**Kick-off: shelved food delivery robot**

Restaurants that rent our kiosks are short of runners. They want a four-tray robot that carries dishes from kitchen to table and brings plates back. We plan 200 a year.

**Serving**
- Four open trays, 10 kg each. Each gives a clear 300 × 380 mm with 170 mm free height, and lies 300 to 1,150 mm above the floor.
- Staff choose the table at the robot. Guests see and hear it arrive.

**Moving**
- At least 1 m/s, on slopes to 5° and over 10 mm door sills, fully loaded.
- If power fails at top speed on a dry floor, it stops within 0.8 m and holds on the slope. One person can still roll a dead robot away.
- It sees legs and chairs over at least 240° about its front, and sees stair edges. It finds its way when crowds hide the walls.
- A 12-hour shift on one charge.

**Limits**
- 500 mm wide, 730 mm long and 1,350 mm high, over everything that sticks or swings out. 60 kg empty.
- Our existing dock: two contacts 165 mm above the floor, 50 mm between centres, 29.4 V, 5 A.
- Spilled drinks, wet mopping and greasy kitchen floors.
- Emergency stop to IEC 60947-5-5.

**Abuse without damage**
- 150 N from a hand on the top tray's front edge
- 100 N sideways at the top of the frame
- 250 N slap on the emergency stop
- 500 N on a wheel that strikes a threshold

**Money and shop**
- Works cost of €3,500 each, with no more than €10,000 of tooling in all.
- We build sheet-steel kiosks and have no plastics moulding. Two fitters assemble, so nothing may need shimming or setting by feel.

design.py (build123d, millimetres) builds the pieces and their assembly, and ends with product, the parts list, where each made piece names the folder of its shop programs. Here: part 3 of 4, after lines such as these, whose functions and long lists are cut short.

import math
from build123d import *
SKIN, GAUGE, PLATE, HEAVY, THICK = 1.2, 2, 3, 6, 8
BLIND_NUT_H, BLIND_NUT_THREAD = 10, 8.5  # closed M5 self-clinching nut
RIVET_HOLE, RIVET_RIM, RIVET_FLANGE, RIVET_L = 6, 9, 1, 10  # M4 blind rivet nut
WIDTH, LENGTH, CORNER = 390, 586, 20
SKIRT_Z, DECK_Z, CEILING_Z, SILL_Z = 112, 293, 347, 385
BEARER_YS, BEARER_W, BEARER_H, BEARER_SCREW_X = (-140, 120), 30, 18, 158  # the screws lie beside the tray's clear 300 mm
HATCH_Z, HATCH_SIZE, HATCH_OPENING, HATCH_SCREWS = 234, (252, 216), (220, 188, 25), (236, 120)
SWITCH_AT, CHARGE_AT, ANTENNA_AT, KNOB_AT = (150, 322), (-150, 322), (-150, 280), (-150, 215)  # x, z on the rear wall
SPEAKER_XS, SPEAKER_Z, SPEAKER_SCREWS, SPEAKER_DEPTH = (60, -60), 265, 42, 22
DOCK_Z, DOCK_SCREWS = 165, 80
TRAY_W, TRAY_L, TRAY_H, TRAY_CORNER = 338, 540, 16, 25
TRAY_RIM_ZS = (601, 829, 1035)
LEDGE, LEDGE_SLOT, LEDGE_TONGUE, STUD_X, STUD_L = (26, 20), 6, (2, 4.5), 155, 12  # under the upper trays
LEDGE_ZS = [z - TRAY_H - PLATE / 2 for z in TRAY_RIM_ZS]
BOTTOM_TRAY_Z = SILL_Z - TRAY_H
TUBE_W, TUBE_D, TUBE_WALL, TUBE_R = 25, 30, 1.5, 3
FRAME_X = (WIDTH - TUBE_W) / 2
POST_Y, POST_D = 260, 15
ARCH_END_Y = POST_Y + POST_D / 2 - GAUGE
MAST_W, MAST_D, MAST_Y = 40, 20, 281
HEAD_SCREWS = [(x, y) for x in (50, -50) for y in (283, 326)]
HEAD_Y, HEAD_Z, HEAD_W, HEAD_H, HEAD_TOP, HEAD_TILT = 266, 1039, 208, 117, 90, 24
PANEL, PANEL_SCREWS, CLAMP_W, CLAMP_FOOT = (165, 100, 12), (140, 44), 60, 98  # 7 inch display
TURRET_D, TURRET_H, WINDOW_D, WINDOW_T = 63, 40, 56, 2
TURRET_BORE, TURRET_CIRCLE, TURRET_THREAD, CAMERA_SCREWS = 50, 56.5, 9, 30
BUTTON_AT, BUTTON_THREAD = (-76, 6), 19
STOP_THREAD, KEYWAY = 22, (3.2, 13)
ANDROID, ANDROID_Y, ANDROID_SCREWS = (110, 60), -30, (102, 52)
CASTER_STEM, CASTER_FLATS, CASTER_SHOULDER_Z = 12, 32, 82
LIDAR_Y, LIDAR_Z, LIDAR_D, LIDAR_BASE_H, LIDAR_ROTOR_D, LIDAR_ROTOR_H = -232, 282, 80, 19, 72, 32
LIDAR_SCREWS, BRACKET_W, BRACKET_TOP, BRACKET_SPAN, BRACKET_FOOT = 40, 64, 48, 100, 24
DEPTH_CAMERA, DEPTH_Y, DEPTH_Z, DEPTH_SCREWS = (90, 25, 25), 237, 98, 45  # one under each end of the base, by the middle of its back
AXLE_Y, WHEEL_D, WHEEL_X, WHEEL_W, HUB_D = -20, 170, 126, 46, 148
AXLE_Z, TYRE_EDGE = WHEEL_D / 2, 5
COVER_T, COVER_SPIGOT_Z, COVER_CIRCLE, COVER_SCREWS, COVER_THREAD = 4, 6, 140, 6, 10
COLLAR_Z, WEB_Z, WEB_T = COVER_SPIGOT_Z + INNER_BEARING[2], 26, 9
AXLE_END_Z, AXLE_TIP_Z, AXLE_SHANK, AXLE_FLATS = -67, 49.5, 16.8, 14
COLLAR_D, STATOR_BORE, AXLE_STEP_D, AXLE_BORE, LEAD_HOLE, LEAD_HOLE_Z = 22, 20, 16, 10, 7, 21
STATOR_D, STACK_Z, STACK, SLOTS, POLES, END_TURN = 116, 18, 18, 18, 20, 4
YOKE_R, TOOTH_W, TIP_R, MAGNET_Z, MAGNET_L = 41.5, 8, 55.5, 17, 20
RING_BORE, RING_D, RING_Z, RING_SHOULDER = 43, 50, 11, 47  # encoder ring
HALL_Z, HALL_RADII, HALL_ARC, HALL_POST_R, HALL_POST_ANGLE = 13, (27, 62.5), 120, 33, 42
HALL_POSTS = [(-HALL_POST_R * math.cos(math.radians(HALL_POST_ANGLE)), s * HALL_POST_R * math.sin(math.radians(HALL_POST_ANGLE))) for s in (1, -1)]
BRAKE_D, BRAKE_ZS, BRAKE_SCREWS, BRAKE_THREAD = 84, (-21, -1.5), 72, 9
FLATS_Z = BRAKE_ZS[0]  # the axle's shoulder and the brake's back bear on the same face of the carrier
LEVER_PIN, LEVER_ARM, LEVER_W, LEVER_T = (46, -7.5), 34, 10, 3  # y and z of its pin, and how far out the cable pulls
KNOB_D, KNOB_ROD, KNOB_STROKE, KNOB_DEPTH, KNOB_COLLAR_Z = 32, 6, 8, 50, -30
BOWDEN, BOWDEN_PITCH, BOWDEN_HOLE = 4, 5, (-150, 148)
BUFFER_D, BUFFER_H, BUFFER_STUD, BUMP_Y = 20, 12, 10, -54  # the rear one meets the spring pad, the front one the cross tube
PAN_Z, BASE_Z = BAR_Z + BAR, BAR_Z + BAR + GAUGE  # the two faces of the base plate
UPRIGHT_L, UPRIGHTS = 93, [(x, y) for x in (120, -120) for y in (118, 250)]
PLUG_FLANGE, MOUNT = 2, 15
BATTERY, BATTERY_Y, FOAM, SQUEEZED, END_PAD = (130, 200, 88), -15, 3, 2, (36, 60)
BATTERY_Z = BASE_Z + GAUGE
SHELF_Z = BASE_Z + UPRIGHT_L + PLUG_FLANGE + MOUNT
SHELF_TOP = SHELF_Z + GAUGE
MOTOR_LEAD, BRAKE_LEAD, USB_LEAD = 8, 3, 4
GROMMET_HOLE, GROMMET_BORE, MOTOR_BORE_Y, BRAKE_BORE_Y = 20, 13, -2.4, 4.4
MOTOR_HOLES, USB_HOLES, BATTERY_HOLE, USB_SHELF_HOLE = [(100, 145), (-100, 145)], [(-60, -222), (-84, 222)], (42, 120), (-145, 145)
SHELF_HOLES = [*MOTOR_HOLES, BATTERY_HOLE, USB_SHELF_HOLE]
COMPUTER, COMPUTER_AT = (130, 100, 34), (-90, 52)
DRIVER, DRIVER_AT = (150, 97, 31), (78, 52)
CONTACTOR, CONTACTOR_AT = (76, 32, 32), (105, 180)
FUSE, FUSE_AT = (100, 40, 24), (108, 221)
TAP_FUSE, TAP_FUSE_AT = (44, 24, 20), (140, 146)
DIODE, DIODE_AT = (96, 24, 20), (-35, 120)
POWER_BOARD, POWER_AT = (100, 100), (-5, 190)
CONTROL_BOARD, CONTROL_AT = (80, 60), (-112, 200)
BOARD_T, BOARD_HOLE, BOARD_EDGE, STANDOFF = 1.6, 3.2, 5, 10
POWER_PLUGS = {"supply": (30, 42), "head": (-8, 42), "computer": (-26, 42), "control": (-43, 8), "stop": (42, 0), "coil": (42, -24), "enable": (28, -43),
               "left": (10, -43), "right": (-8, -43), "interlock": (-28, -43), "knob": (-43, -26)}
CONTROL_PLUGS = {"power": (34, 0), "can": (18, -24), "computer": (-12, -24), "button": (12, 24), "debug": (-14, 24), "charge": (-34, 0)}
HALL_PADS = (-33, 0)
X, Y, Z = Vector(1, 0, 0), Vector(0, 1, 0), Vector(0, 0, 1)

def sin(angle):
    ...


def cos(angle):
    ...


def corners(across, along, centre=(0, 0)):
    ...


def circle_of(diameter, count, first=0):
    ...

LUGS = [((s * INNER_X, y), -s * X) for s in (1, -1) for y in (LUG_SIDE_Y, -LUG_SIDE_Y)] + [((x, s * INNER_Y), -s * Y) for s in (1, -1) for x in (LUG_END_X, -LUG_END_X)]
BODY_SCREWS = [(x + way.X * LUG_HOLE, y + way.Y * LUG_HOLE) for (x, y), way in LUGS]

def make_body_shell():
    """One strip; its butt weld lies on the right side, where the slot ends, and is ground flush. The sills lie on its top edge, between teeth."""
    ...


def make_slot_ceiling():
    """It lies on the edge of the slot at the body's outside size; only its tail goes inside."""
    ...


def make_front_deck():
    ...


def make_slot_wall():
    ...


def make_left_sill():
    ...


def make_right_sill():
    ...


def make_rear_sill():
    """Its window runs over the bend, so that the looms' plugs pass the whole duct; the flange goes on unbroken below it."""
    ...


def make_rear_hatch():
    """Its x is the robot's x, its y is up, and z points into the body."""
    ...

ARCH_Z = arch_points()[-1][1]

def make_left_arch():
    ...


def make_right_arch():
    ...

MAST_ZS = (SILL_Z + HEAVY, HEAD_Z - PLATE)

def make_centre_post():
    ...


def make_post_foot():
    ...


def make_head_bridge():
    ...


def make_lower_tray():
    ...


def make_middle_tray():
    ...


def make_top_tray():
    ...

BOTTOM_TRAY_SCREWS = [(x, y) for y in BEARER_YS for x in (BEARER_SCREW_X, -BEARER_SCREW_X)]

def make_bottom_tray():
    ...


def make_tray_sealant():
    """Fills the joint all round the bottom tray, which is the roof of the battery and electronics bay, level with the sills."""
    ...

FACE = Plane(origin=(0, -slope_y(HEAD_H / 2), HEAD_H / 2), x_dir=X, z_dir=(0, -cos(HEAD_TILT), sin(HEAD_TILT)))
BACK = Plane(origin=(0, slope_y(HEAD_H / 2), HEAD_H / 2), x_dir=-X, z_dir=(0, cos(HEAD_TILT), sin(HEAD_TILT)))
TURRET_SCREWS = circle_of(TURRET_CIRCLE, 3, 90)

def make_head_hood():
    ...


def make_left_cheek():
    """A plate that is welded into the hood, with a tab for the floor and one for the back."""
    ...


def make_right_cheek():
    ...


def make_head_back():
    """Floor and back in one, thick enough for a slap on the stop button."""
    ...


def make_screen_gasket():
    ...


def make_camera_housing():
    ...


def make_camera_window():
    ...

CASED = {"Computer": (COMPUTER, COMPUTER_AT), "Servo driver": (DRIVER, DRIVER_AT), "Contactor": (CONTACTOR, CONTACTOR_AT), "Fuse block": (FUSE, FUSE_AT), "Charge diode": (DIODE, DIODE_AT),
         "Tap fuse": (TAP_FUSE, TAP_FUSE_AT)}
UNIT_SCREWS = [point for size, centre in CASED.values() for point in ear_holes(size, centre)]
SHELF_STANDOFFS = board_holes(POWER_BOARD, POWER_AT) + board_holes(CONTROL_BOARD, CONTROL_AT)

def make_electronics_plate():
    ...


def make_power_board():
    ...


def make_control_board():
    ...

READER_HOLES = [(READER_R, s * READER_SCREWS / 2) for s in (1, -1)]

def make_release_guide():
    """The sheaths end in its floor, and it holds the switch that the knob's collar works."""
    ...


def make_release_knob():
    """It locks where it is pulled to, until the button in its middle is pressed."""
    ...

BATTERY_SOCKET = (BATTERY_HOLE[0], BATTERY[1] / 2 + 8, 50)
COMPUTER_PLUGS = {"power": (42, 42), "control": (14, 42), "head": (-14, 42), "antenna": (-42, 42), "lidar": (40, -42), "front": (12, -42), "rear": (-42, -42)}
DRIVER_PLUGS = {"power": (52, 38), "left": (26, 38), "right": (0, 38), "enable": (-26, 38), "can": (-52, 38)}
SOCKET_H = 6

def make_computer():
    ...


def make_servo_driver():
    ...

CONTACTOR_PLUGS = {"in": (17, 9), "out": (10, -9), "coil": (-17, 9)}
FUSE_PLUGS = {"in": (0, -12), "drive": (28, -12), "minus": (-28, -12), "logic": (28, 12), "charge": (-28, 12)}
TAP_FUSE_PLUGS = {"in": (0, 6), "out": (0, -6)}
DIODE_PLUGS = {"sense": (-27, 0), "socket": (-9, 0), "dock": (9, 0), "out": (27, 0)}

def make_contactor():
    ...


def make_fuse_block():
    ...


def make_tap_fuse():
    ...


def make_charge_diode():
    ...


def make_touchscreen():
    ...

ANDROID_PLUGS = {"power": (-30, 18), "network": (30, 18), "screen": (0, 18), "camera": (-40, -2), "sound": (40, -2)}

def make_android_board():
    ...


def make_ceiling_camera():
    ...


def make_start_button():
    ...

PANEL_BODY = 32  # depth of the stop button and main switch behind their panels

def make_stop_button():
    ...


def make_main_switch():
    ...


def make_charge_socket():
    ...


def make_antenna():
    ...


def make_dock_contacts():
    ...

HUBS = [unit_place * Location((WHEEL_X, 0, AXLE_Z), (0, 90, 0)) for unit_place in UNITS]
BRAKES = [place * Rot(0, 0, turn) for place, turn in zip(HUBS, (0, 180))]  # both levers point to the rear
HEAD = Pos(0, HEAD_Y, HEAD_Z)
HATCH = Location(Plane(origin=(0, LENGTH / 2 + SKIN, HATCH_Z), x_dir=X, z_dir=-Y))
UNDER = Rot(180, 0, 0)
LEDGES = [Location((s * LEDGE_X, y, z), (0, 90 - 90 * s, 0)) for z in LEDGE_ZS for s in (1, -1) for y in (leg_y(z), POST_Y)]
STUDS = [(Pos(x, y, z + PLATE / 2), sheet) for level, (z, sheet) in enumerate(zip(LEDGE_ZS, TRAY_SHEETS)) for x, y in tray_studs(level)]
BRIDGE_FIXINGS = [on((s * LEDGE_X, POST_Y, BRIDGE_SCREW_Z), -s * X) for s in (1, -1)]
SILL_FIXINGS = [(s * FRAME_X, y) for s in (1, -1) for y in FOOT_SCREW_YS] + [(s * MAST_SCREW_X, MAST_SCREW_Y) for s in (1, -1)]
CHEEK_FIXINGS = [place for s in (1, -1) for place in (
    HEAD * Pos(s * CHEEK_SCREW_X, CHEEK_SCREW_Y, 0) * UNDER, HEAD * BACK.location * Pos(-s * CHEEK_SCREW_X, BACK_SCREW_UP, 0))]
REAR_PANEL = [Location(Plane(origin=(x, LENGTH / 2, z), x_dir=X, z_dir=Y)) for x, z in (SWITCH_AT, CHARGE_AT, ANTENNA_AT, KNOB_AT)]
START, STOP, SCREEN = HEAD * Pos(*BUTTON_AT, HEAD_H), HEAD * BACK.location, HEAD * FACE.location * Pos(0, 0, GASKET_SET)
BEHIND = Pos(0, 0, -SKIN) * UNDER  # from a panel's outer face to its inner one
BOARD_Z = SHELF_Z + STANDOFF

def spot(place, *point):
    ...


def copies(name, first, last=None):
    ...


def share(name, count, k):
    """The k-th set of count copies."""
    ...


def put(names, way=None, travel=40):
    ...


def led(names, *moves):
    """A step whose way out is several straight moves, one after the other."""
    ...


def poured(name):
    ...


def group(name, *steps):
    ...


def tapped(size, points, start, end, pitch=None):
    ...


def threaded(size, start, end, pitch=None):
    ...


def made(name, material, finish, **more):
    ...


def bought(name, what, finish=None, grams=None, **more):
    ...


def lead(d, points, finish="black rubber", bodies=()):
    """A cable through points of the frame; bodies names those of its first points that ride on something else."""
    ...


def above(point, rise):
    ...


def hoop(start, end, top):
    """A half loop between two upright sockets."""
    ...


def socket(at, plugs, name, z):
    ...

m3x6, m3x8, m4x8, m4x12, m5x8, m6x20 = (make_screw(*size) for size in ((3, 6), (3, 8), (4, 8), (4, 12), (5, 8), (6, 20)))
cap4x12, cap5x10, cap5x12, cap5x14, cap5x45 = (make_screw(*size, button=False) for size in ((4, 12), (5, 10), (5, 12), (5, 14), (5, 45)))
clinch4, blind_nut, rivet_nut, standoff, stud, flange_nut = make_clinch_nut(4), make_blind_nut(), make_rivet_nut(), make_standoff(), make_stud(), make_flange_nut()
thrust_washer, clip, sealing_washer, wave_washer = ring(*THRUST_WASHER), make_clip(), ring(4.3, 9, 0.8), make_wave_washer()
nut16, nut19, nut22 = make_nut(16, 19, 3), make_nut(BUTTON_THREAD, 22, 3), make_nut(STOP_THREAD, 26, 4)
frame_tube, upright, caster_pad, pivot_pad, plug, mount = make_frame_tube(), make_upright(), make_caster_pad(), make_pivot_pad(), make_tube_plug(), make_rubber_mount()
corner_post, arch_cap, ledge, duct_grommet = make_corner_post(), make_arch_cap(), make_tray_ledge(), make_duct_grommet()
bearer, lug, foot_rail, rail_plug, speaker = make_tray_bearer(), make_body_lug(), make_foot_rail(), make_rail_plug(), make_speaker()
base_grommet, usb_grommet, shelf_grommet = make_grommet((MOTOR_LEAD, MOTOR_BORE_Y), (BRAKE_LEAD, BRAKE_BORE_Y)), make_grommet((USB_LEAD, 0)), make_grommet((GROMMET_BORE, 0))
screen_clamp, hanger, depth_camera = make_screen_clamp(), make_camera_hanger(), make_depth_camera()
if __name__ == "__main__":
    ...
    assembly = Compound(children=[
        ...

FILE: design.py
        *[Pos(x, LIDAR_Y + y, LIDAR_Z - GAUGE) * UNDER * m3x6 for x, y in corners(LIDAR_SCREWS, LIDAR_SCREWS)],  # Lidar screw
        *[Pos(x, y, BASE_Z + UPRIGHT_L) * plug for x, y in UPRIGHTS],  # Tube plug
        *[Pos(x, y, SHELF_Z - MOUNT) * mount for x, y in UPRIGHTS],  # Rubber mount
        Pos(0, 0, SHELF_Z) * make_electronics_plate(),  # Electronics plate-1
        *[Pos(x, y, SHELF_TOP) * m5x8 for x, y in UPRIGHTS],  # Mount screw
        *[Pos(x, y, SHELF_Z) * shelf_grommet for x, y in SHELF_HOLES],  # Plate grommet
        Pos(*COMPUTER_AT, SHELF_TOP) * make_computer(),  # Computer-1
        Pos(*DRIVER_AT, SHELF_TOP) * make_servo_driver(),  # Servo driver-1
        Pos(*CONTACTOR_AT, SHELF_TOP) * make_contactor(),  # Contactor-1
        Pos(*FUSE_AT, SHELF_TOP) * make_fuse_block(),  # Fuse block-1
        Pos(*DIODE_AT, SHELF_TOP) * make_charge_diode(),  # Charge diode-1
        Pos(*TAP_FUSE_AT, SHELF_TOP) * make_tap_fuse(),  # Tap fuse-1
        *[Pos(x, y, SHELF_Z) * UNDER * clinch4 for x, y in UNIT_SCREWS],  # Unit nut
        *[Pos(x, y, SHELF_TOP + GAUGE) * m4x8 for x, y in UNIT_SCREWS],  # Unit screw
        *[Pos(x, y, SHELF_Z) * standoff for x, y in SHELF_STANDOFFS],  # Standoff
        Pos(*POWER_AT, BOARD_Z) * make_power_board(),  # Power board-1
        Pos(*CONTROL_AT, BOARD_Z) * make_control_board(),  # Control board-1
        *[Pos(x, y, BOARD_Z + BOARD_T) * m3x6 for x, y in SHELF_STANDOFFS],  # Board screw
        make_body_shell(),  # Body shell-1
        Pos(0, 0, DECK_Z - SKIN) * make_front_deck(),  # Front deck-1
        Pos(0, 0, DECK_Z) * make_slot_wall(),  # Slot wall-1
        Pos(0, 0, CEILING_Z) * make_slot_ceiling(),  # Slot ceiling-1
        Pos(0, 0, SILL_Z) * make_left_sill(),  # Left sill-1
        Pos(0, 0, SILL_Z) * make_right_sill(),  # Right sill-1
        Pos(0, 0, SILL_Z) * make_rear_sill(),  # Rear sill-1
        *[Pos(x, y, SILL_Z - GAUGE) * UNDER * blind_nut for x, y in SILL_FIXINGS],  # Sill nut
        *[Pos(0, y, BOTTOM_TRAY_Z) * bearer for y in BEARER_YS],  # Tray bearer
        *[Pos(x, y, BOTTOM_TRAY_Z - SKIN) * UNDER * clinch4 for x, y in BOTTOM_TRAY_SCREWS],  # Bearer nut
        *[Location(Plane(origin=(x, y, BASE_Z), x_dir=way, z_dir=Z)) * lug for (x, y), way in LUGS],  # Body lug
        *[Pos(x, y, BASE_Z + GAUGE) * clinch4 for x, y in BODY_SCREWS],  # Lug nut
        *[Pos(x, y, PAN_Z) * UNDER * m4x8 for x, y in BODY_SCREWS],  # Body screw
        REAR_PANEL[0] * make_main_switch(),  # Main switch-1
        REAR_PANEL[1] * make_charge_socket(),  # Charge socket-1
        REAR_PANEL[2] * make_antenna(),  # Antenna-1
        REAR_PANEL[3] * make_release_guide(),  # Release guide-1
        REAR_PANEL[3] * make_release_knob(),  # Release knob-1
        *[place * Pos(0, 0, -panel) * UNDER * nut22 for place, panel in ((REAR_PANEL[0], SKIN), (STOP, GAUGE))],  # Panel nut M22
        *[place * BEHIND * nut16 for place in REAR_PANEL[1:]],  # Panel nut M16
        HATCH * make_rear_hatch(),  # Rear hatch-1
        *[HATCH * Pos(x, y, 2 * SKIN) * clinch4 for x, y in corners(*HATCH_SCREWS)],  # Hatch nut
        *[HATCH * Pos(x, y, 0) * UNDER * m4x8 for x, y in corners(*HATCH_SCREWS)],  # Hatch screw
        *[HATCH * Pos(x, SPEAKER_Z - HATCH_Z, SKIN) * speaker for x in SPEAKER_XS],  # Speaker
        *[HATCH * Pos(x + u, SPEAKER_Z - HATCH_Z + v, 0) * UNDER * m3x6 for x in SPEAKER_XS for u, v in corners(SPEAKER_SCREWS, SPEAKER_SCREWS)],  # Speaker screw
        HATCH * Pos(0, DOCK_Z - HATCH_Z, 0) * make_dock_contacts(),  # Dock contacts-1
        *[HATCH * Pos(x, DOCK_Z - HATCH_Z, SKIN) * m4x8 for x, _ in circle_of(DOCK_SCREWS, 2)],  # Dock screw
        Pos(0, 0, BOTTOM_TRAY_Z) * make_bottom_tray(),  # Bottom tray-1
        Pos(0, 0, SILL_Z) * make_tray_sealant(),  # Tray sealant-1
        *[Pos(x, y, BOTTOM_TRAY_Z + SKIN) * sealing_washer for x, y in BOTTOM_TRAY_SCREWS],  # Sealing washer
        *[Pos(x, y, BOTTOM_TRAY_Z + SKIN + 0.8) * m4x8 for x, y in BOTTOM_TRAY_SCREWS],  # Floor screw
        Pos(FRAME_X, 0, 0) * make_left_arch(),  # Left arch-1
        Pos(-FRAME_X, 0, 0) * make_right_arch(),  # Right arch-1
        *[Location((x, ARCH_END_Y, ARCH_Z), (-90, 0, 0)) * arch_cap for x in (FRAME_X, -FRAME_X)],  # Arch cap

        *[Location((x, POST_Y, 0), (0, 0, turn)) * corner_post for x, turn in ((FRAME_X, 0), (-FRAME_X, 180))],  # Corner post
        *[Pos(x, 0, SILL_Z + TUBE_D / 2) * foot_rail for x in (FRAME_X, -FRAME_X)],  # Foot rail
        *[Pos(x, y, SILL_Z + TUBE_WALL) * cap5x10 for x, y in SILL_FIXINGS[:6]],  # Foot screw
        *[Pos(x, y, SILL_Z + TUBE_D) * rail_plug for x, y in SILL_FIXINGS[:6]],  # Rail plug
        *[Pos(x, y, SILL_Z + HEAVY) * cap5x12 for x, y in SILL_FIXINGS[6:]],  # Post screw
        Pos(0, MAST_Y, 0) * make_centre_post(),  # Centre post-1
        Pos(0, MAST_Y, SILL_Z) * make_post_foot(),  # Post foot-1
        Pos(0, 0, MAST_ZS[1]) * make_head_bridge(),  # Head bridge-1
        *[place * Pos(0, 0, RIVET_FLANGE + PLATE) * cap4x12 for place in BRIDGE_FIXINGS],  # Bridge screw
        Pos(0, 0, TRAY_RIM_ZS[0] - TRAY_H) * make_lower_tray(),  # Lower tray-1
        Pos(0, 0, TRAY_RIM_ZS[1] - TRAY_H) * make_middle_tray(),  # Middle tray-1
        Pos(0, 0, TRAY_RIM_ZS[2] - TRAY_H) * make_top_tray(),  # Top tray-1
        *[place * rivet_nut for place in BRIDGE_FIXINGS],  # Rivet nut
        *[place * ledge for place in LEDGES],  # Tray ledge
        *[place * Pos(0, 0, sheet) * UNDER * stud for place, sheet in STUDS],  # Tray stud
        *[place * Pos(0, 0, -PLATE) * UNDER * flange_nut for place, _ in STUDS],  # Tray nut
        HEAD * make_head_hood(),  # Head hood-1
        HEAD * make_left_cheek(),  # Left cheek-1
        HEAD * make_right_cheek(),  # Right cheek-1
        HEAD * make_head_back(),  # Head back-1
        *[place * Pos(0, 0, -GAUGE) * BEHIND * clinch4 for place in CHEEK_FIXINGS],  # Cheek nut
        *[place * m4x8 for place in CHEEK_FIXINGS],  # Cheek screw
        *[Pos(x, y, HEAD_Z + GAUGE) * clinch4 for x, y in HEAD_SCREWS],  # Head nut
        *[Pos(x, y, HEAD_Z - PLATE) * UNDER * m4x8 for x, y in HEAD_SCREWS],  # Head screw
        *[place * duct_grommet for place in (Pos(0, MAST_Y, HEAD_Z + GAUGE), Pos(0, MAST_Y, SILL_Z) * UNDER)],  # Duct grommet
        HEAD * FACE.location * make_screen_gasket(),  # Screen gasket-1
        SCREEN * make_touchscreen(),  # Touchscreen-1
        *[HEAD * FACE.location * Rot(0, 0, turn) * screen_clamp for turn in (0, 180)],  # Screen clamp
        *[SCREEN * Pos(x, y, -PANEL[2]) * BEHIND * m3x6 for x, y in corners(*PANEL_SCREWS)],  # Clamp screw
        *[HEAD * Pos(x, y, 0) * standoff for x, y in corners(*ANDROID_SCREWS, (0, ANDROID_Y))],  # Standoff
        HEAD * Pos(0, ANDROID_Y, STANDOFF) * make_android_board(),  # Android board-1
        *[HEAD * Pos(x, y, STANDOFF + BOARD_T) * m3x6 for x, y in corners(*ANDROID_SCREWS, (0, ANDROID_Y))],  # Board screw
        HEAD * Pos(0, 0, HEAD_H) * make_ceiling_camera(),  # Ceiling camera-1
        *[HEAD * Pos(x, y, HEAD_H) * BEHIND * m3x6 for x, y in circle_of(CAMERA_SCREWS, 2)],  # Camera screw
        HEAD * Pos(0, 0, HEAD_H) * make_camera_housing(),  # Camera housing-1
        HEAD * Pos(0, 0, HEAD_H + TURRET_H - WINDOW_T) * make_camera_window(),  # Camera window-1
        *[HEAD * Pos(x, y, HEAD_H) * BEHIND * m3x8 for x, y in TURRET_SCREWS],  # Housing screw
        START * make_start_button(),  # Start button-1
        START * BEHIND * nut19,  # Panel nut M19-1
        STOP * make_stop_button(),  # Stop button-1
    ])

    WHITE, BLACK, GREY, ZINC = "#f6f6f4 paint", "#1c1c1e paint", "dark grey paint", "zinc steel"
    SHEET, STEEL, STRONG, ALLOY = "steel DC01", "mild steel S235", "structural steel S355", "aluminium 6061-T6"
    MOTOR = "frameless outer-rotor brushless motor 132 x 26, 18 slots, 20 poles, N35H magnets, 38 turns a tooth in star, 24 V 150 W, 6.4 N m"
    CASTER = "swivel castor 75 x 30, M10 x 12 stem with spanner flats, ball races, polyurethane tread, 50 kg"
    BRAKE = "spring-applied power-off brake 84 x 19.5, 5 N m, 24 V 15 W, disc with 36 mm square bore, hand-release lever for a Bowden cable"
    RELEASE = "locking pull knob with release button, M16 guide, 8 mm stroke, two Bowden cables with adjusters, and a 24 V switch"
    LIDAR = "360 degree lidar scanner with brushless motor, 5 V 2.5 W"
    SIDES = ("left", "right")
    CASTER_NAMES = ("rear left", "front left", "rear right", "front right")
    pieces = {}
    for entry in (
        *[made(name, SHEET, WHITE) for name in ("Body shell", "Front deck", "Slot wall", "Slot ceiling", "Left sill", "Right sill", "Rear sill", "Tray bearer", "Body lug", "Rear hatch",
                                                "Head hood", "Left cheek", "Right cheek", "Head back")],
        *[made(name, STRONG, WHITE) for name in ("Bottom tray", "Lower tray", "Middle tray", "Top tray", "Head bridge")],
        *[made(name, STEEL, WHITE) for name in ("Left arch", "Right arch", "Arch cap", "Corner post", "Foot rail", "Centre post", "Post foot", "Tray ledge")],
        made("Base plate", STRONG, GREY),
        *[made(name, STEEL, GREY) for name in ("Frame tube", "Upright", "Caster pad", "Pivot pad", "Spring pad")],
        made("Battery cradle", SHEET, GREY),
        *[made(name, SHEET, ZINC) for name in ("Battery strap", "Lidar bracket", "Screen clamp")],
        made("Wheel spring", "spring steel", ZINC),
        *[made(name, SHEET, BLACK) for name in ("Wheel guard", "Camera hanger")],
        *[made(name, "aluminium 5052-H32", "aluminium") for name in ("Electronics plate", "Well cover")],
        *[made(name, "foam", "black foam") for name in ("Battery pad", "End pad", "Screen gasket")],
        made("Tyre", "rubber NBR", "black rubber"),
        *[made(name, ALLOY, "aluminium") for name in ("Carrier", "Axle cap", "Hub shell", "Hub cover")],
        *[made(name, "steel C45", "blackened steel") for name in ("Axle", "Pivot shaft")],
        made("Camera housing", ALLOY, WHITE),
        made("Camera window", "acrylic", "#ececec plastic"),
        *[made(name, "FR4", "green plastic") for name in ("Power board", "Control board", "Hall board")],
        bought("Stator core", MOTOR, "steel", 710, material="electrical steel M400-50A", threads=tapped(3, HALL_POSTS, HALL_Z, HALL_Z + 8) + tapped(3, READER_HOLES, WEB_Z, WEB_Z + WEB_T)),
        bought("Stator winding", MOTOR, "copper", 250, material="copper"),
        bought("Magnet ring", MOTOR, "nickel", 405, material="steel"),
        *[bought(name, "BEARING 6003") for name in ("Cover bearing inner", "Cover bearing outer")],
        *[bought(name, "BEARING 6001") for name in ("Shell bearing inner", "Shell bearing outer")],
        bought("Lip seal", "radial shaft seal 17 x 28 x 5", "black rubber", 4, material="rubber NBR"),
        bought("Encoder ring", "magnetic code ring 43 x 50 x 5, 64 poles", "dark grey plastic", 12, material="steel"),
        bought("Encoder head", "magnetic encoder read head, 1024 pulses a turn, 5 V", "black plastic", 4),
        bought("Wave washer", "wave spring washer 12.2 x 17 x 0.3", "blackened steel", 0.3, material="spring steel", flexible=True),
        bought("Brake body", BRAKE, ZINC, 540, material="steel", threads=tapped(5, circle_of(BRAKE_SCREWS, 2, 90), BRAKE_ZS[0], BRAKE_ZS[0] + BRAKE_THREAD)),
        bought("Brake disc", BRAKE, "dark grey plastic", 25),
        bought("Brake lever", BRAKE, ZINC, 10, material="steel"),
        bought("Release guide", RELEASE, "nickel", 40, material="steel", threads=threaded(16, 0, -12, 1)),
        bought("Release knob", RELEASE, "#e0b010 plastic", 25),
        bought("Guide bush", "flanged sintered bronze bush 16 x 20 x 16", "bronze", 14, material="sintered bronze"),
        bought("Shaft support", "SK16 shaft support clamp, with its screw", "aluminium", 40, material="aluminium"),
        bought("Buffer", "rubber buffer 20 x 12, M6 stud", "black rubber", 10, material="rubber", threads=threaded(6, 0, -BUFFER_STUD)),
        bought("Caster stem", CASTER, "blackened steel", 100, material="steel", threads=threaded(10, SKIRT_Z, SKIRT_Z + CASTER_STEM)),
        bought("Caster fork", CASTER, BLACK, 230, material="steel"),
        bought("Caster wheel", CASTER, "#232325 plastic", 140, material="PA6"),
        bought("Lidar base", LIDAR, "black plastic", 120, threads=tapped(3, corners(LIDAR_SCREWS, LIDAR_SCREWS), 0, 6)),
        bought("Lidar rotor", LIDAR, "black plastic", 70),
        bought("Depth camera", "stereo depth camera 90 x 25 x 25, 87 x 58 degrees, USB 5 V 1.5 W", "black paint", 72, threads=tapped(3, circle_of(DEPTH_SCREWS, 2), 0, 6)),
        bought("Battery", "lithium-ion battery pack 25.9 V 34.8 Ah, 42 cells 21700 of 5800 mAh, 30 A, with protection board, thermistor and webbing pull loop", "#2a5fb0 plastic", 3700),
        bought("Computer", "fanless navigation computer with Wi-Fi, 12 V 15 W", "dark grey paint", 480, material="aluminium"),
        bought("Servo driver", "two-channel hub servo driver, 24 V, 15 A peak a channel, CAN, wired enable input", "black paint", 430, material="aluminium"),
        bought("Contactor", "power relay 40 A 32 V DC, coil 12 V 1.8 W", "black plastic", 70),
        bought("Fuse block", "three-way blade fuse block with minus bus, 32 V, fuses 30 A, 5 A and 7.5 A", "#b02020 plastic", 110),
        bought("Tap fuse", "mini blade fuse holder with 6.3 mm tabs, 32 V, fuse 2 A", "#b02020 plastic", 15),
        bought("Charge diode", "ideal-diode module with two inputs and a status output for each, 60 V 15 A", "black paint", 55, material="aluminium"),
        bought("Touchscreen", "7 inch touch display 1024 x 600 with cover glass, 5 V 3 W", "#bdf0f4 plastic", 290, threads=tapped(3, corners(*PANEL_SCREWS), -PANEL[2], 7 - PANEL[2])),
        bought("Android board", "Android display computer module with audio amplifier, 12 V 5 W", "green plastic", 60),
        bought("Ceiling camera", "infrared ceiling-tag camera 120 degrees with lamps, USB 5 V 2 W", "black plastic", 55, threads=tapped(3, circle_of(CAMERA_SCREWS, 2), 0, 7)),
        bought("Start button", "flush push button 19 mm, 24 V", "black plastic", 18, threads=threaded(BUTTON_THREAD, 0, -14, 1)),
        bought("Stop button", "latching emergency stop button 22 mm, two NC contacts, 24 V 3 A", "#d01818 plastic", 45, threads=threaded(STOP_THREAD, 0, -14, 1)),
        bought("Main switch", "rotary selector switch 22 mm, 32 V 6 A", "black plastic", 50, threads=threaded(STOP_THREAD, 0, -14, 1)),
        bought("Charge socket", "GX16 charging socket, 3 pins, 29.4 V 5 A", "nickel", 14, threads=threaded(16, 0, -12, 1)),
        bought("Antenna", "Wi-Fi puck antenna with M16 stud", "white plastic", 25, threads=threaded(16, 0, -12, 1)),
        bought("Speaker", "loudspeaker 52 mm, 8 ohm 3 W", "black plastic", 60, threads=tapped(3, corners(SPEAKER_SCREWS, SPEAKER_SCREWS), 0, 4)),
        bought("Dock contacts", "charging dock contact block, two poles, 29.4 V 5 A", "black plastic", 70, threads=tapped(4, circle_of(DOCK_SCREWS, 2), 0, -9)),
        bought("Tube plug", "ribbed threaded tube insert 20 x 20 x 1.5, M5", "black plastic", 9, material="PA6", threads=tapped(5, [(0, 0)], PLUG_FLANGE, PLUG_FLANGE - 14)),
        bought("Rubber mount", "anti-vibration mount 15 x 15, M5 stud and M5 hole", "black rubber", 9, threads=threaded(5, 0, -10) + tapped(5, [(0, 0)], MOUNT, MOUNT - 8)),
        bought("Lead sleeve", "rubber cable grommet sleeve 5.8 x 7 x 7", "black rubber", 0.2, material="rubber"),
        bought("Lead gland", "rubber cable sealing bush 8 x 10 x 11", "black rubber", 0.5, material="rubber"),
        bought("Base grommet", "slit rubber grommet for two leads, 8 and 3 x 20 x 2", "black rubber", 2, material="rubber"),
        bought("Camera grommet", "slit rubber grommet 4 x 20 x 2", "black rubber", 2, material="rubber"),
        bought("Release grommet", "slit rubber grommet for two leads, 4 and 4 x 20 x 2", "black rubber", 2, material="rubber"),
        bought("Rail plug", "food-grade silicone sealing plug for a 10 mm hole in a 1.5 mm wall", "dark grey rubber", 0.5, material="silicone"),
        bought("Plate grommet", "slit rubber grommet 13 x 20 x 2", "black rubber", 2, material="rubber"),
        bought("Duct grommet", "oblong rubber grommet for a 34 x 14 slot", "black rubber", 1, material="rubber"),
        bought("Tray sealant", "food-grade silicone sealant", "#f6f6f4 plastic", 25, material="silicone"),
        bought("Sill nut", "blind self-clinching nut M5", ZINC, 3, material="steel", threads=tapped(5, [(0, 0)], -0.9, BLIND_NUT_THREAD)),
        *[bought(f"{name} nut", "serrated flange nut DIN 6923 M4", "stainless steel", 1.2, material="stainless steel 304", threads=tapped(4, [(0, 0)], 0, 4.5)) for name in ("Tray", "Hanger")],
        bought("Rivet nut", "blind rivet nut M4", ZINC, 2, material="steel", threads=tapped(4, [(0, 0)], RIVET_FLANGE, -RIVET_L)),
        *[bought(f"Panel nut M{d}", f"panel nut M{d} x 1", "nickel", h - 1, material="brass", threads=tapped(d, [(0, 0)], 0, h, 1)) for d, h in ((16, 3), (BUTTON_THREAD, 3), (STOP_THREAD, 4))],
        *[bought(f"{name} screw", "ISO7380 M3x6") for name in ("Hall", "Lidar", "Board", "Speaker", "Clamp", "Camera", "Sensor")],
        *[bought(f"{name} screw", "ISO7380 M3x8") for name in ("Encoder", "Housing")],
        *[bought(f"{name} screw", "ISO7380 M4x8") for name in ("Strap", "Bracket", "Unit", "Body", "Hatch", "Dock", "Guard")],
        *[bought(f"{name} screw", "ISO7380 M4x8", "stainless steel") for name in ("Cheek", "Head")],
        bought("Floor screw", "ISO7380 M4x8", "blackened steel"),
        bought("Sealing washer", "NYLON M4"),
        *[bought(f"{name} stud", f"STUD M4x{STUD_L}") for name in ("Tray", "Hanger")],
        bought("Cover screw", "ISO7380 M4x12"),
        bought("Mount screw", "ISO7380 M5x8"),
        bought("Cap screw", "ISO7380 M6x20"),
        bought("Bridge screw", "ISO4762 M4x12", "blackened steel"),
        bought("Foot screw", "ISO4762 M5x10", "stainless steel"),
        bought("Post screw", "ISO4762 M5x12", "blackened steel"),
        bought("Support screw", "ISO4762 M5x14"),
        bought("Brake screw", "ISO4762 M5x45"),
        bought("Thrust washer", "ISO7089 M16"),
        *[bought(f"{name} clip", "DIN6799 12") for name in ("Pivot", "Axle")],
        *[bought(f"{name} nut", "CLINCH M4") for name in ("Cradle", "Well", "Bracket", "Unit", "Bearer", "Lug", "Hatch", "Cheek", "Head")],
        bought("Standoff", f"STANDOFF M3x{STANDOFF}"),
    ):
        pieces.update(entry)

    def each(names, onto, how):
        return [[name, onto, how] for name in names]

    def carrier_steps(k):
        """One hub motor with its brake and its carrier, built on the bench."""
        side, n, s = SIDES[k], k + 1, 1 - 2 * k
        out = s * X
        return [
            group(f"{side} stator", put(f"Axle-{n}"), put(f"Lead sleeve-{2 * n - 1}", s * Y, 15), put(f"Lead sleeve-{2 * n}", -s * Y, 15), put([f"Stator core-{n}", f"Stator winding-{n}"], out, 40),
                  put(f"Hall board-{n}", -out, 80), put(share("Hall screw", 2, k), -out, 80), put(f"Encoder head-{n}", -out, 95), put(share("Encoder screw", 2, k), -out, 95), put(f"Wave washer-{n}", out, 15)),
            group(f"{side} cover", put(f"Hub cover-{n}"), put([f"Cover bearing inner-{n}", f"Cover bearing outer-{n}"], out, 20), put(f"Encoder ring-{n}", out, 20)),
            group(f"{side} hub", put(f"Hub shell-{n}"), poured(f"Tyre-{n}"), put(f"Magnet ring-{n}", -out, 50), put([f"Shell bearing inner-{n}", f"Shell bearing outer-{n}"], -out, 60),
                  put(f"@{side} stator", -out, 60), put(f"@{side} cover", -out, 90), put(share("Cover screw", COVER_SCREWS, k), -out, 20), put(f"Lip seal-{n}", -out, 70),
                  put([f"Brake body-{n}", f"Brake disc-{n}", f"Brake lever-{n}"], -out, 70), put(f"Lead gland-{n}", -out, 20)),
            group(f"{side} arm", put(f"Carrier-{n}"), put(f"Guide bush-{2 * n - 1}", -out, 25), put(f"Guide bush-{2 * n}", out, 25), put(share("Buffer", 2, k), Z, 20), put(f"@{side} hub", -Z, 130),
                  put(f"Axle clip-{n}", Z, 45), put(share("Brake screw", 2, k), -out, 55), put(f"Axle cap-{n}", -Z), put(share("Cap screw", 4, k), -Z), put(f"Wheel spring-{n}", Z, 20))]

    def pivot_steps(k):
        n, out = k + 1, X * (1 - 2 * k)
        return [put(f"Shaft support-{n}", out, 80), put(f"Thrust washer-{2 * n - 1}", out, 65), put(f"@{SIDES[k]} arm", out, 65), put(f"Thrust washer-{2 * n}", out, 12), put(f"Pivot clip-{n}", -Z, 25)]

    def well_steps(k):
        side, n = SIDES[k], k + 1
        return [group(f"{side} well", put(f"Well cover-{n}"), put(share("Well nut", 4, k), Z, 10)), put(f"@{side} well", Z, 100), put(f"Wheel guard-{n}", -Z, 120), put(share("Guard screw", 4, k), -Z, 20)]

    def eye_steps(k):
        n, ahead = k + 1, Y * (2 * k - 1)
        return [group(f"eye {n}", put(f"Camera hanger-{n}"), put(f"Depth camera-{n}", ahead), put(share("Sensor screw", 2, k), -ahead, 30)), put(f"@eye {n}", -Z, 60), put(share("Hanger nut", 2, k), -Z, 60)]

    def frame_ledges(k):
        """Those of the arch, and those of the corner post."""
        return [[f"Tray ledge-{4 * level + 2 * k + j}" for level in range(3)] for j in (1, 2)]

    def frame_steps(k):
        """A side frame closes on the bridge from its own side, and is screwed down where the bridge's tab puts it."""
        side, n, inward = SIDES[k], k + 1, X * (2 * k - 1)
        return [
            group(f"{side} frame", put(f"Foot rail-{n}"), put(f"Corner post-{n}", Y), put(f"{side.title()} arch-1", -Y, 60), put(f"Arch cap-{n}", Y, 10),
                  put(sum(frame_ledges(k), []), inward, 20), put(f"Rivet nut-{n}", inward, 20)),
            put(f"@{side} frame", -inward, 60), put(f"Bridge screw-{n}", inward, 20), put(share("Foot screw", 3, k), Z, 50), put(share("Rail plug", 3, k), Z, 10)]

    def tray_steps(level):
        """A tray is set down on its front ledges and slid back to the ends of the slots."""
        name = UPPER_TRAYS[level]
        return [group(name, put(f"{name}-1"), put(share("Tray stud", 4, level), Z, 20)), led(f"@{name}", -110 * Y, 14 * Z, -450 * Y), put(share("Tray nut", 4, level), -Z, 20)]

    UPPER_TRAYS = ("Lower tray", "Middle tray", "Top tray")
    UNIT_NUTS, PLATE_GROMMETS = copies("Unit nut", 1, len(UNIT_SCREWS)), copies("Plate grommet", 1, len(SHELF_HOLES))
    BASE_GROMMETS = [*copies("Base grommet", 1, 2), *copies("Camera grommet", 1, 2), "Release grommet-1"]
    REAR_NORMAL, SCREEN_NORMAL = BACK.z_dir, FACE.z_dir
    order = [
        put("Base plate-1"), put(copies("Hanger stud", 1, 4), Z, 20), put(copies("Frame tube", 1, 2), -Z), put(copies("Frame tube", 3, 4), -Z),
        put(copies("Caster pad", 1, 4) + copies("Pivot pad", 1, 2) + copies("Spring pad", 1, 2), -Z), put(copies("Upright", 1, 4), Z),
        group("cradle", put("Battery cradle-1"), put(copies("Cradle nut", 1, 2), -Y, 10)), put("@cradle", Z, 120),
        put(copies("Tube plug", 1, 4), Z), put(copies("Rubber mount", 1, 4), Z), put(BASE_GROMMETS, Z, 20),
        *well_steps(0), *well_steps(1),
        group("lidar", put("Lidar bracket-1"), put(copies("Bracket nut", 1, 4), Z, 10), put(["Lidar base-1", "Lidar rotor-1"], Z), put(copies("Lidar screw", 1, 4), -Z, 15)),
        put("@lidar", Z), put(copies("Bracket screw", 1, 4), -Z, 20), *eye_steps(0), *eye_steps(1),
        *carrier_steps(0), *carrier_steps(1), group("drive", put("Pivot shaft-1"), *pivot_steps(0), *pivot_steps(1)), put("@drive", -Z, 150), put(copies("Support screw", 1, 4), -Z, 50),
        *[put([f"Caster stem-{n}", f"Caster fork-{n}", f"Caster wheel-{n}"], -Z) for n in range(1, 5)],
        group("electronics", put("Electronics plate-1"), put(copies("Standoff", 1, 8) + UNIT_NUTS, -Z, 20), put(PLATE_GROMMETS, Z, 20), put([f"{name}-1" for name in CASED], Z),
              put(copies("Unit screw", 1, len(UNIT_SCREWS)), Z, 50), put(["Power board-1", "Control board-1"], Z), put(copies("Board screw", 1, 8), Z, 15)),
        put("@electronics", Z), put(copies("Mount screw", 1, 4), Z, 20),
        *[group(f"lug {n}", put(f"Body lug-{n}"), put(f"Lug nut-{n}", Z, 10)) for n in range(1, 9)],
        *[group(f"bearer {k + 1}", put(f"Tray bearer-{k + 1}"), put(share("Bearer nut", 2, k), -Z, 30)) for k in range(2)],
        *[group(f"{side} sill", put(f"{side.title()} sill-1"), put(share("Sill nut", 3, k), -Z, 50)) for k, side in enumerate(SIDES)],
        group("rear sill", put("Rear sill-1"), put(copies("Sill nut", 7, 8), -Z, 50)),
        group("sills", put("@left sill"), put("@bearer 1", -X, 10), put("@bearer 2", -X, 10), put("@right sill", -X, 10)),
        group("slot", put("Front deck-1"), put("Slot wall-1", Z, 10), put("Slot ceiling-1", Z, 10)),
        group("body", put("Body shell-1"), put(copies("Hatch nut", 1, 4), -Y, 10), *[put(f"@lug {n}", -Z, 60) for n in range(1, 9)], put("@slot", -Y, 290), put("@sills", Z, 60), put("@rear sill", Z, 60),
              put(["Main switch-1", "Charge socket-1", "Antenna-1"], Y, 50), put(["Panel nut M22-1", *copies("Panel nut M16", 1, 2)], -Y, 60)),
        put("@body", Z, 300), put(copies("Body screw", 1, 8), -Z, 40), put(["Release guide-1", "Release knob-1"], Y, 60), led("Panel nut M16-3", -70 * Y, 70 * X, 90 * Y),
        # The looms are drawn through the centre post and plugged in while the bay is still open from above.
        group("mast", put("Centre post-1"), put("Post foot-1", -Z), put("Head bridge-1", Z), put("Duct grommet-2", -Z, 10)),
        put("@mast", Z), put(copies("Post screw", 1, 2), Z, 20),
        led("Bottom tray-1", 40 * Z, -580 * Y), put(copies("Sealing washer", 1, 4), Z, 20), put(copies("Floor screw", 1, 4), Z, 20), poured("Tray sealant-1"),
        *frame_steps(0), *frame_steps(1), *tray_steps(0), *tray_steps(1), *tray_steps(2),
        # The head's back goes on open and takes the looms' plugs; the hood slides on last, and off again for service.
        group("head back", put("Head back-1"), put(copies("Head nut", 1, 4), Z, 10), put(copies("Standoff", 9, 12), -Z, 20), put("Android board-1", Z, 20), put(copies("Board screw", 9, 12), Z, 15),
              put("Stop button-1", REAR_NORMAL, 50), put("Panel nut M22-2", -REAR_NORMAL, 40)),
        put("@head back", Z), put(copies("Head screw", 1, 4), -Z, 15), put("Duct grommet-1", Z, 10),
        *[group(f"{side} cheek", put(f"{side.title()} cheek-1"), put(f"Cheek nut-{2 * k + 1}", Z, 10), put(f"Cheek nut-{2 * k + 2}", -REAR_NORMAL, 10)) for k, side in enumerate(SIDES)],
        group("hood", put("Head hood-1"), put("@left cheek", X), put("@right cheek", -X), put("Ceiling camera-1", Z), put(copies("Camera screw", 1, 2), -Z, 15),
              put("Camera housing-1", Z, 50), put(copies("Housing screw", 1, 3), -Z, 15), put("Camera window-1", Z, 10), put("Start button-1", Z), led("Panel nut M19-1", -30 * Z, 30 * X, -110 * Z),
              put("Screen gasket-1", SCREEN_NORMAL, 10), put("Touchscreen-1", SCREEN_NORMAL, 30),
              *[led(f"Screen clamp-{k + 1}", -25 * SCREEN_NORMAL, (50 * k - 25) * X, -165 * SCREEN_NORMAL) for k in range(2)], put(copies("Clamp screw", 1, 4), -SCREEN_NORMAL, 190)),
        put("@hood", -Y, 210), put(["Cheek screw-1", "Cheek screw-3"], -Z, 15), put(["Cheek screw-2", "Cheek screw-4"], REAR_NORMAL, 15),
        # The pack and its strap go in by the hatch, as at a battery change.
        group("battery", put("Battery-1"), put("End pad-1", Y, 10), put("End pad-2", -Y, 10)), put("@battery", Y, 420),
        group("strap", put("Battery strap-1"), put("Battery pad-1", -Z, 10)), led("@strap", 14 * Y, 2.5 * Z, 430 * Y), put(copies("Strap screw", 1, 2), Y, 220),
        group("hatch", put("Rear hatch-1"), put(copies("Speaker", 1, 2), -Y), put(copies("Speaker screw", 1, 8), Y, 15), put("Dock contacts-1", Y), put(copies("Dock screw", 1, 2), -Y, 15)),
        put("@hatch", Y, 50), put(copies("Hatch screw", 1, 4), Y, 15)]

    # Frames and base are MIG-welded. The ledges are TIG-welded all round, with fillets of 1.5 that stay clear of the trays' bent edges.
    # Sheet corners are TIG-welded, the body's seams in short stitches, and the lugs are spot-welded.
    joins = [
        *each(copies("Frame tube", 1, 4) + copies("Upright", 1, 4) + copies("Spring pad", 1, 2) + ["Battery cradle-1"], "Base plate-1", "weld"),
        *[join for n in (1, 2) for join in each([*copies("Frame tube", 1, 2), f"Caster pad-{n}", f"Caster pad-{n + 2}"], f"Frame tube-{n + 2}", "weld")],
        *[[f"{name} pad-{n}", f"Frame tube-{n}", "weld"] for name in ("Pivot", "Spring") for n in (1, 2)],
        *each(copies("Hanger stud", 1, 4), "Base plate-1", "press"), *each(copies("Bracket nut", 1, 4), "Lidar bracket-1", "press"),
        *each(copies("Cradle nut", 1, 2), "Battery cradle-1", "press"), ["Battery pad-1", "Battery strap-1", "glue"], *each(copies("End pad", 1, 2), "Battery-1", "glue"),
        *[[f"Well nut-{n}", f"Well cover-{(n + 3) // 4}", "press"] for n in range(1, 9)],
        *[[f"Tube plug-{n}", f"Upright-{n}", "press"] for n in range(1, 5)],
        *each(BASE_GROMMETS, "Base plate-1", "snap"), *each(PLATE_GROMMETS, "Electronics plate-1", "snap"),
        *each(copies("Standoff", 1, 8) + UNIT_NUTS, "Electronics plate-1", "press"), *each(copies("Standoff", 9, 12) + copies("Head nut", 1, 4) + ["Duct grommet-1"], "Head back-1", "press"),
        *each(copies("Shaft support", 1, 2), "Pivot shaft-1", "clamp"), *each(copies("Pivot clip", 1, 2), "Pivot shaft-1", "snap"),
        *[[f"{a}-{n}", f"{b}-{(n + 1) // 2}", "press"] for a, b in (("Guide bush", "Carrier"), ("Lead sleeve", "Axle")) for n in range(1, 5)],
        # The flange between hub shell and cover is sealed with liquid gasket, which is not listed
        *[[f"{a}-{n}", f"{b}-{n}", how] for n in (1, 2) for a, b, how in (
            ("Axle clip", "Axle", "snap"), ("Lead gland", "Axle", "press"), ("Stator core", "Axle", "press"), ("Cover bearing outer", "Hub cover", "press"),
            ("Shell bearing outer", "Hub shell", "press"), ("Lip seal", "Hub cover", "press"), ("Encoder ring", "Hub cover", "glue"), ("Magnet ring", "Hub shell", "glue"), ("Tyre", "Hub shell", "overmould"))],
        *each(["Front deck-1", "Slot ceiling-1", "Left sill-1", "Right sill-1", "Rear sill-1", *copies("Body lug", 1, 8)], "Body shell-1", "weld"),
        ["Slot wall-1", "Front deck-1", "weld"], ["Slot wall-1", "Slot ceiling-1", "weld"],
        *[join for side in SIDES for join in each(["Slot ceiling-1", "Rear sill-1", *copies("Tray bearer", 1, 2)], f"{side.title()} sill-1", "weld")],
        *[[f"Lug nut-{n}", f"Body lug-{n}", "press"] for n in range(1, 9)], *each(copies("Hatch nut", 1, 4), "Body shell-1", "press"),
        *[[f"Bearer nut-{n}", f"Tray bearer-{(n + 1) // 2}", "press"] for n in range(1, 5)], *each(copies("Sill nut", 7, 8), "Rear sill-1", "press"),
        *[join for k, side in enumerate(name.title() for name in SIDES) for join in (
            *each(share("Sill nut", 3, k), f"{side} sill-1", "press"), *each([f"{side} arch-1", f"Corner post-{k + 1}"], f"Foot rail-{k + 1}", "weld"),
            *each([f"Corner post-{k + 1}", f"Arch cap-{k + 1}"], f"{side} arch-1", "weld"), *each(frame_ledges(k)[0], f"{side} arch-1", "weld"), *each(frame_ledges(k)[1], f"Corner post-{k + 1}", "weld"),
            [f"Rivet nut-{k + 1}", f"Corner post-{k + 1}", "crimp"], *each(share("Rail plug", 3, k), f"Foot rail-{k + 1}", "snap"),
            [f"{side} cheek-1", "Head hood-1", "weld"], *each(share("Cheek nut", 2, k), f"{side} cheek-1", "press"))],
        *each(["Post foot-1", "Head bridge-1"], "Centre post-1", "weld"), ["Duct grommet-2", "Post foot-1", "press"], ["Tray sealant-1", "Bottom tray-1", "glue"],
        *[join for level, name in enumerate(UPPER_TRAYS) for join in each(share("Tray stud", 4, level), f"{name}-1", "press")],
        ["Camera window-1", "Camera housing-1", "glue"], ["Screen gasket-1", "Head hood-1", "glue"]]

    # Supply. 25.9 V battery, 30 A: plus to the fuse block and minus to its bus, each in 4 mm2. Every rail returns to that bus.
    # Drive rail 25.9 V, 30 A fuse: contactor, then servo driver. Each channel (7 A rated, 15 A peak) feeds one hub motor by a hybrid lead: three phases of 1 mm2, five Hall and four encoder cores.
    # Precharge: the power board fills the driver's capacitors through 15 ohm before the contactor closes, and reads that rail back, so a welded contact is found at each start.
    # That thin lead has a 2 A fuse of its own, which hangs on the contactor's output by a short 4 mm2 link.
    # Logic rail 25.9 V, 5 A fuse: main switch, then power board. With the switch off the contactor's coil, the driver's enable and both brake coils are dead.
    # Brakes 24 V, 0.6 A each: the power board lifts them, and holds them at 40% duty; the control board's buffer drives its switches with 5 V. Without current their springs hold 5 N m a wheel.
    # The release knob lifts both brakes without any supply, so that the robot can be wheeled away; its switch then holds the contactor and the driver's enable off.
    # Charge rail 29.4 V, 5 A: charge socket and dock contacts, each through an ideal diode that leaves them dead to the touch, then a 7.5 A fuse.
    # The diodes' status outputs tell the control board which is live. The charger's plug ties the socket's third pin to minus, which holds the contactor and the driver's enable off.
    # 12 V, 3 A from the power board: the computer, the contactor's coil, and the Android board by the head's power loom. 5 V, 1 A from the power board: the control board.
    # 5 V USB: the lidar and both depth cameras from the computer; the screen and ceiling camera from the Android board, whose amplifier drives both speakers.
    # The depth cameras watch the floor ahead and behind for feet, bags and stair edges; the rear one also finds the dock.
    # Stop circuit: one NC contact of the stop button feeds the driver's enable, the brakes and the precharge; the other feeds the contactor's coil. Each has its own switch on the power board.
    # So either contact alone cuts the torque. The control board reads both, sets the brakes if either opens, and doesn't restart after they have differed. The start button is one of its inputs.
    # Data: control board to driver by CAN and to the computer by UART; computer to Android board by Ethernet, and to the antenna by coax.
    # A lead of several cores is drawn as one, without its plugs and ties
    def computer(name):
        return socket(COMPUTER_AT, COMPUTER_PLUGS, name, SHELF_TOP + COMPUTER[2] + SOCKET_H)

    def driver(name):
        return socket(DRIVER_AT, DRIVER_PLUGS, name, SHELF_TOP + DRIVER[2] + SOCKET_H)

    def contactor(name):
        return socket(CONTACTOR_AT, CONTACTOR_PLUGS, name, SHELF_TOP + CONTACTOR[2] + SOCKET_H)

    def fuse(name):
        return socket(FUSE_AT, FUSE_PLUGS, name, SHELF_TOP + FUSE[2] + SOCKET_H)

    def tap_fuse(name):
        return socket(TAP_FUSE_AT, TAP_FUSE_PLUGS, name, SHELF_TOP + TAP_FUSE[2] + SOCKET_H)

    def diode(name):
        return socket(DIODE_AT, DIODE_PLUGS, name, SHELF_TOP + DIODE[2] + SOCKET_H)

    def pole(point, side):
        """The plus (-1) or minus (1) contact of a two-pole socket."""
        return (point[0] + 2.2 * side, *point[1:])

    def battery_lead(side, end, finish):
        way = [pack, (pack[0], pack[1] + 7, pack[2]), (pack[0], BATTERY_HOLE[1] - 6, pack[2] + 6), (*BATTERY_HOLE, pack[2] + 20), (*BATTERY_HOLE, SHELF_Z - 5), (*BATTERY_HOLE, SHELF_TOP + 10)]
        way = [pole(point, side) for point in way]
        return lead(4, [*way[:-1], *hoop(way[-1], end, 324 - 6 * side)], finish)

    def power(name):
        return socket(POWER_AT, POWER_PLUGS, name, BOARD_Z + BOARD_T)

    def control(name):
        return socket(CONTROL_AT, CONTROL_PLUGS, name, BOARD_Z + BOARD_T)

    def android(name):
        return socket((0, HEAD_Y + ANDROID_Y), ANDROID_PLUGS, name, HEAD_Z + STANDOFF + BOARD_T + SOCKET_H)

    def duct(x, y):
        """Up the centre post, from under the rear sill into the head."""
        return [(x, MAST_Y + y, z) for z in (346, 375, 400, *LEDGE_ZS, HEAD_Z + 6)]

    def riser(start, x, y):
        return [start, above(start, 35), ((start[0] + x) / 2, (start[1] + MAST_Y) / 2, 322), *duct(x, y)]

    def through_base(x, y, end, top):
        """Up through the base and the electronics plate, and over to a socket."""
        return [*[(x, y, z) for z in (PAN_Z - 8, PAN_Z - 2, BASE_Z + 10, SHELF_Z - 10)], *hoop((x, y, SHELF_TOP + 10), end, top)]

    def motor_lead(k):
        hub, (x, y), s = HUBS[k], MOTOR_HOLES[k], 1 - 2 * k
        slack = [(s * 29, AXLE_Y + 10, AXLE_Z - 1), (s * 20, AXLE_Y + 36, AXLE_Z - 3), (s * 34, 65, AXLE_Z - 7), (s * 72, 112, AXLE_Z - 2), (s * 94, 136, AXLE_Z + 20)]
        inside = [spot(hub, 0, 0, z) for z in (8, FLATS_Z, AXLE_END_Z, AXLE_END_Z - 8)]
        return lead(MOTOR_LEAD, [*inside, *slack, *through_base(x, y + MOTOR_BORE_Y, driver(SIDES[k]), 322 + 10 * k)], bodies=[f"{SIDES[k]} carrier"] * len(inside))

    def brake_lead(k):
        (x, y), s = MOTOR_HOLES[k], 1 - 2 * k
        outlet = [spot(BRAKES[k], radius * sin(25), radius * cos(25), BRAKE_ZS[0] + 6) for radius in (BRAKE_D / 2, BRAKE_D / 2 + 8)]
        slack = [(s * 106, 52, AXLE_Z - s * 22), (s * 100, 80, AXLE_Z - s * 14), (s * 100, 120, AXLE_Z - 8), (s * 101, 147, AXLE_Z + 15)]
        return lead(BRAKE_LEAD, [*outlet, *slack, *through_base(x, y + BRAKE_BORE_Y, power(SIDES[k]), 336 - 36 * k)], YELLOW, [f"{SIDES[k]} carrier"] * 2)

    def release_cable(k):
        """From a brake's lever, in a loop that lets the carrier swing, up through the base to the knob."""
        (x, y), s, reach = BOWDEN_HOLE, 1 - 2 * k, LEVER_PIN[0] + LEVER_ARM
        x -= s * BOWDEN_PITCH / 2
        ends = [spot(BRAKES[k], 0, reach, z) for z in (LEVER_PIN[1] - LEVER_T / 2, BRAKE_ZS[0] + LEVER_T, BRAKE_ZS[0] - 8)]
        loop = [(s * 68, 62, 88), (s * 34, 76, 96), *([(2, 112, 102), (-30, 150, 100)], [(-18, 108, 98), (-32, 141, 98)])[k], (-70, 163 + 3 * s, 96), (-112, 162 + 3 * s, 96), (x + 10, y + 5 + s, 108)]
        bend = KNOB_AT[1] - BASE_Z - 8
        rise = [(x, y, PAN_Z - 8), (x, y, PAN_Z - 2), *[(x, y + bend * (1 - cos(angle)), KNOB_AT[1] - bend * (1 - sin(angle))) for angle in (0, 30, 60, 90)]]
        guide = [(x, LENGTH / 2 + z, KNOB_AT[1]) for z in (-KNOB_DEPTH, KNOB_COLLAR_Z)]
        path = [*ends, *loop, *rise, *guide]
        return lead(BOWDEN, path, MINUS, [f"{SIDES[k]} lever", *[f"{SIDES[k]} carrier"] * 2, *["frame"] * (len(path) - 4), "knob"])

    def hub_wire(k, d, finish, way):
        return lead(d, [spot(HUBS[k], *p) for p in way], finish, [f"{SIDES[k]} carrier"] * len(way))

    def phase_wire(k, x, z, angle):
        """Out by one sleeve, and tied along the stator's web to its coil."""
        way = [(x, 1 - z, 8), (x, 1 - z, 14), (x, 2.8 - z, LEAD_HOLE_Z - 2.2 + z), (x, 7, LEAD_HOLE_Z + z), (x, COLLAR_D / 2 + 2, LEAD_HOLE_Z + z)]
        return hub_wire(k, 2, YELLOW, [*way, *[(r * cos(angle), r * sin(angle), h) for r, h in ((25, LEAD_HOLE_Z), (34, STACK_Z - 2), (YOKE_R + 0.5, STACK_Z - 2.5))]])

    def signal_lead(k, x, finish, *points):
        """Out by the other sleeve."""
        return hub_wire(k, 2.4, finish, [(x, -1.8, 8), (x, -1.8, 14), (x, -3.6, LEAD_HOLE_Z - 2), (x, -8, LEAD_HOLE_Z), (x, -COLLAR_D / 2 - 2, LEAD_HOLE_Z), *points])

    def camera_lead(k, *points):
        (x, y), s = USB_HOLES[k], 2 * k - 1
        way = [(0, s * (DEPTH_Y + 4), DEPTH_Z), (0, s * (DEPTH_Y - 8), DEPTH_Z), (-13, s * 215, DEPTH_Z + 2), (x + 24, s * 215, DEPTH_Z + 8), (x + 4, y, DEPTH_Z + 22)]
        return lead(USB_LEAD, [*way, *[(x, y, z) for z in (PAN_Z - 8, PAN_Z - 2, BASE_Z + 2, BASE_Z + 10)], *points])

    RED, MINUS, BLUE, YELLOW = "#c02020 plastic", "black plastic", "#2060c0 plastic", "#d8b020 plastic"
    pack = (BATTERY_SOCKET[0], BATTERY_Y + BATTERY_SOCKET[1], BATTERY_Z + BATTERY_SOCKET[2])
    switch, charge, antenna = (spot(place, 0, 0, -depth) for place, depth in zip(REAR_PANEL, (PANEL_BODY, 16, 12)))
    knob = (KNOB_AT[0], LENGTH / 2 - KNOB_DEPTH + 8, KNOB_AT[1] + 7)
    stop, start, screen = spot(STOP, 0, 0, -PANEL_BODY), spot(START, 0, 0, -26), spot(SCREEN, 0, 0, -PANEL[2] - 3)
    speakers = [(x, LENGTH / 2 - SPEAKER_DEPTH, SPEAKER_Z) for x in SPEAKER_XS]
    cables = [
        battery_lead(-1, fuse("in"), RED),
        battery_lead(1, fuse("minus"), MINUS),
        lead(4, hoop(fuse("drive"), contactor("in"), 312), RED),
        lead(4, hoop(contactor("out"), pole(driver("power"), -1), 326), RED),
        lead(4, hoop(pole(driver("power"), 1), pole(fuse("minus"), 2), 338), MINUS),
        lead(2.5, [fuse("logic"), above(fuse("logic"), 15), (switch[0] - 2, switch[1] - 18, switch[2] - 3), (switch[0] + 4, switch[1] - 6, switch[2]), pole(switch, 2)], RED),
        lead(2.5, [pole(switch, -2), (switch[0] - 8, switch[1] - 10, switch[2]), (85, 246, 322), (35, 236, 305), above(pole(power("supply"), -1), 18), pole(power("supply"), -1)], RED),
        lead(2.5, hoop(pole(power("supply"), 1), pole(fuse("minus"), -2), 304), MINUS),
        lead(3, hoop(pole(power("coil"), -1), contactor("coil"), 316), YELLOW),
        lead(4, hoop(pole(contactor("out"), 2), tap_fuse("in"), 309), RED),
        lead(2, hoop(tap_fuse("out"), pole(power("coil"), 1), 308), RED),
        lead(3, hoop(power("enable"), driver("enable"), 312), YELLOW),
        lead(4, hoop(power("computer"), computer("power"), 328), RED),
        lead(4, hoop(power("control"), control("power"), 282), YELLOW),
        lead(3, hoop(diode("sense"), control("charge"), 304), BLUE),
        lead(4, hoop(control("can"), driver("can"), 346), BLUE),
        lead(3, hoop(control("computer"), computer("control"), 325), BLUE),
        lead(4, [(0, LIDAR_Y, LIDAR_Z + 4), (0, LIDAR_Y, LIDAR_Z - 10), (0, LIDAR_Y + 25, LIDAR_Z - 30), (-30, -100, 262), (-48, -28, 270), (-50, -10, 296), (-50, 0, 314), above(computer("lidar"), 8), computer("lidar")]),
        lead(3, [antenna, (antenna[0], antenna[1] - 12, antenna[2]), (-156, 200, 310), (-138, 115, 318), above(computer("antenna"), 8), computer("antenna")]),
        lead(4, [charge, (charge[0], charge[1] - 10, charge[2]), (-120, 235, 322), (-58, 150, 314), above(diode("socket"), 14), diode("socket")], RED),
        lead(2, [pole(charge, 2), (charge[0] + 5, charge[1] - 10, charge[2]), (-110, 238, 316), (-45, 168, 302), above(power("interlock"), 18), power("interlock")], YELLOW),
        lead(4, [(0, LENGTH / 2 + SKIN, DOCK_Z), (0, LENGTH / 2 - 8, DOCK_Z), (-8, 277, DOCK_Z + 25), (-22, 276, SHELF_Z), (-22, 262, 296), (-24, 150, 310), above(diode("dock"), 14), diode("dock")], RED),
        lead(2.5, hoop(pole(diode("out"), -1), fuse("charge"), 332), RED),
        lead(2.5, hoop(pole(diode("out"), 1), pole(fuse("minus"), -3), 312), MINUS),
        *[motor_lead(k) for k in range(2)],
        *[brake_lead(k) for k in range(2)],
        *[release_cable(k) for k in range(2)],
        lead(2, [knob, above(knob, 8), (-166, 250, 244), (-173, 248, 262), (-164, 228, 288), (-100, 185, 302), (-56, 166, 294), above(power("knob"), 14), power("knob")], YELLOW),
        *[phase_wire(k, *phase) for k in range(2) for phase in ((1.1, -0.6, 60), (0, 1.3, 80), (-1.1, -0.6, 100))],
        *[signal_lead(k, -1.3, BLUE, (-9, -21, 21), (-24, -12, 22), (-31, -3, 20), (*HALL_PADS, HALL_Z)) for k in range(2)],
        *[signal_lead(k, 1.3, RED, (8, -20, 21), (14, -9, 21), (19, -1.5, 20), (RING_D / 2 + 0.5, 0, 19.5)) for k in range(2)],
        camera_lead(0, (-62, -210, 178), (-78, -120, 235), (-78, -28, 270), (-78, -10, 296), (-78, 0, 314), above(computer("front"), 8), computer("front")),
        camera_lead(1, (-98, 200, 188), (-138, 153, 220), (*USB_SHELF_HOLE, SHELF_Z - 6), *hoop((*USB_SHELF_HOLE, SHELF_TOP + 10), computer("rear"), 336)),
        lead(5, [*riser(power("head"), -12, 0)[:-1], *hoop(duct(-12, 0)[-1], android("power"), HEAD_Z + 38)], RED),
        lead(5, [computer("head"), above(computer("head"), 12), (-100, 130, 335), (-40, 225, 328), (6, 268, 326), *duct(12, 0)[:-1], *hoop(duct(12, 0)[-1], android("network"), HEAD_Z + 36)], BLUE),
        lead(4, [*riser(power("stop"), 0, 2), (0, 285, HEAD_Z + 24), (0, stop[1] - 14, stop[2] - 6), stop], YELLOW),
        lead(3, [speakers[0], (speakers[0][0], 267, SPEAKER_Z + 4), (50, 264, 295), (20, 274, 325), *duct(6, 2)[:-1], *hoop(duct(6, 2)[-1], android("sound"), HEAD_Z + 46)]),
        # The three leads of the hood have loops that let it be drawn off its back.
        lead(3, [*riser(control("button"), -6, 2), (-15, 286, HEAD_Z + 30), (-50, 304, HEAD_Z + 38), (-82, 300, HEAD_Z + 46), (-80, 278, HEAD_Z + 62), above(start, -10), start], YELLOW),
        lead(3, [screen, (0, screen[1] + 10, screen[2] - 4), (30, 244, HEAD_Z + 62), (68, 258, HEAD_Z + 68), (72, 284, HEAD_Z + 62), (40, 284, HEAD_Z + 56), (8, 260, HEAD_Z + 44),
                 above(android("screen"), 8), android("screen")]),
        lead(3, [(0, HEAD_Y, HEAD_Z + HEAD_H), (0, HEAD_Y, HEAD_Z + HEAD_H - 15), (-18, 278, HEAD_Z + 84), (-48, 284, HEAD_Z + 76), (-60, 262, HEAD_Z + 66), (-46, 240, HEAD_Z + 52),
                 above(android("camera"), 12), android("camera")]),
        lead(2, [speakers[0], (45, 267, SPEAKER_Z), (0, 270, SPEAKER_Z), (-45, 267, SPEAKER_Z), speakers[1]]),
    ]

    product = {
        "name": "Four-tray food delivery robot",
        "yearly": 200,
        "pieces": pieces,
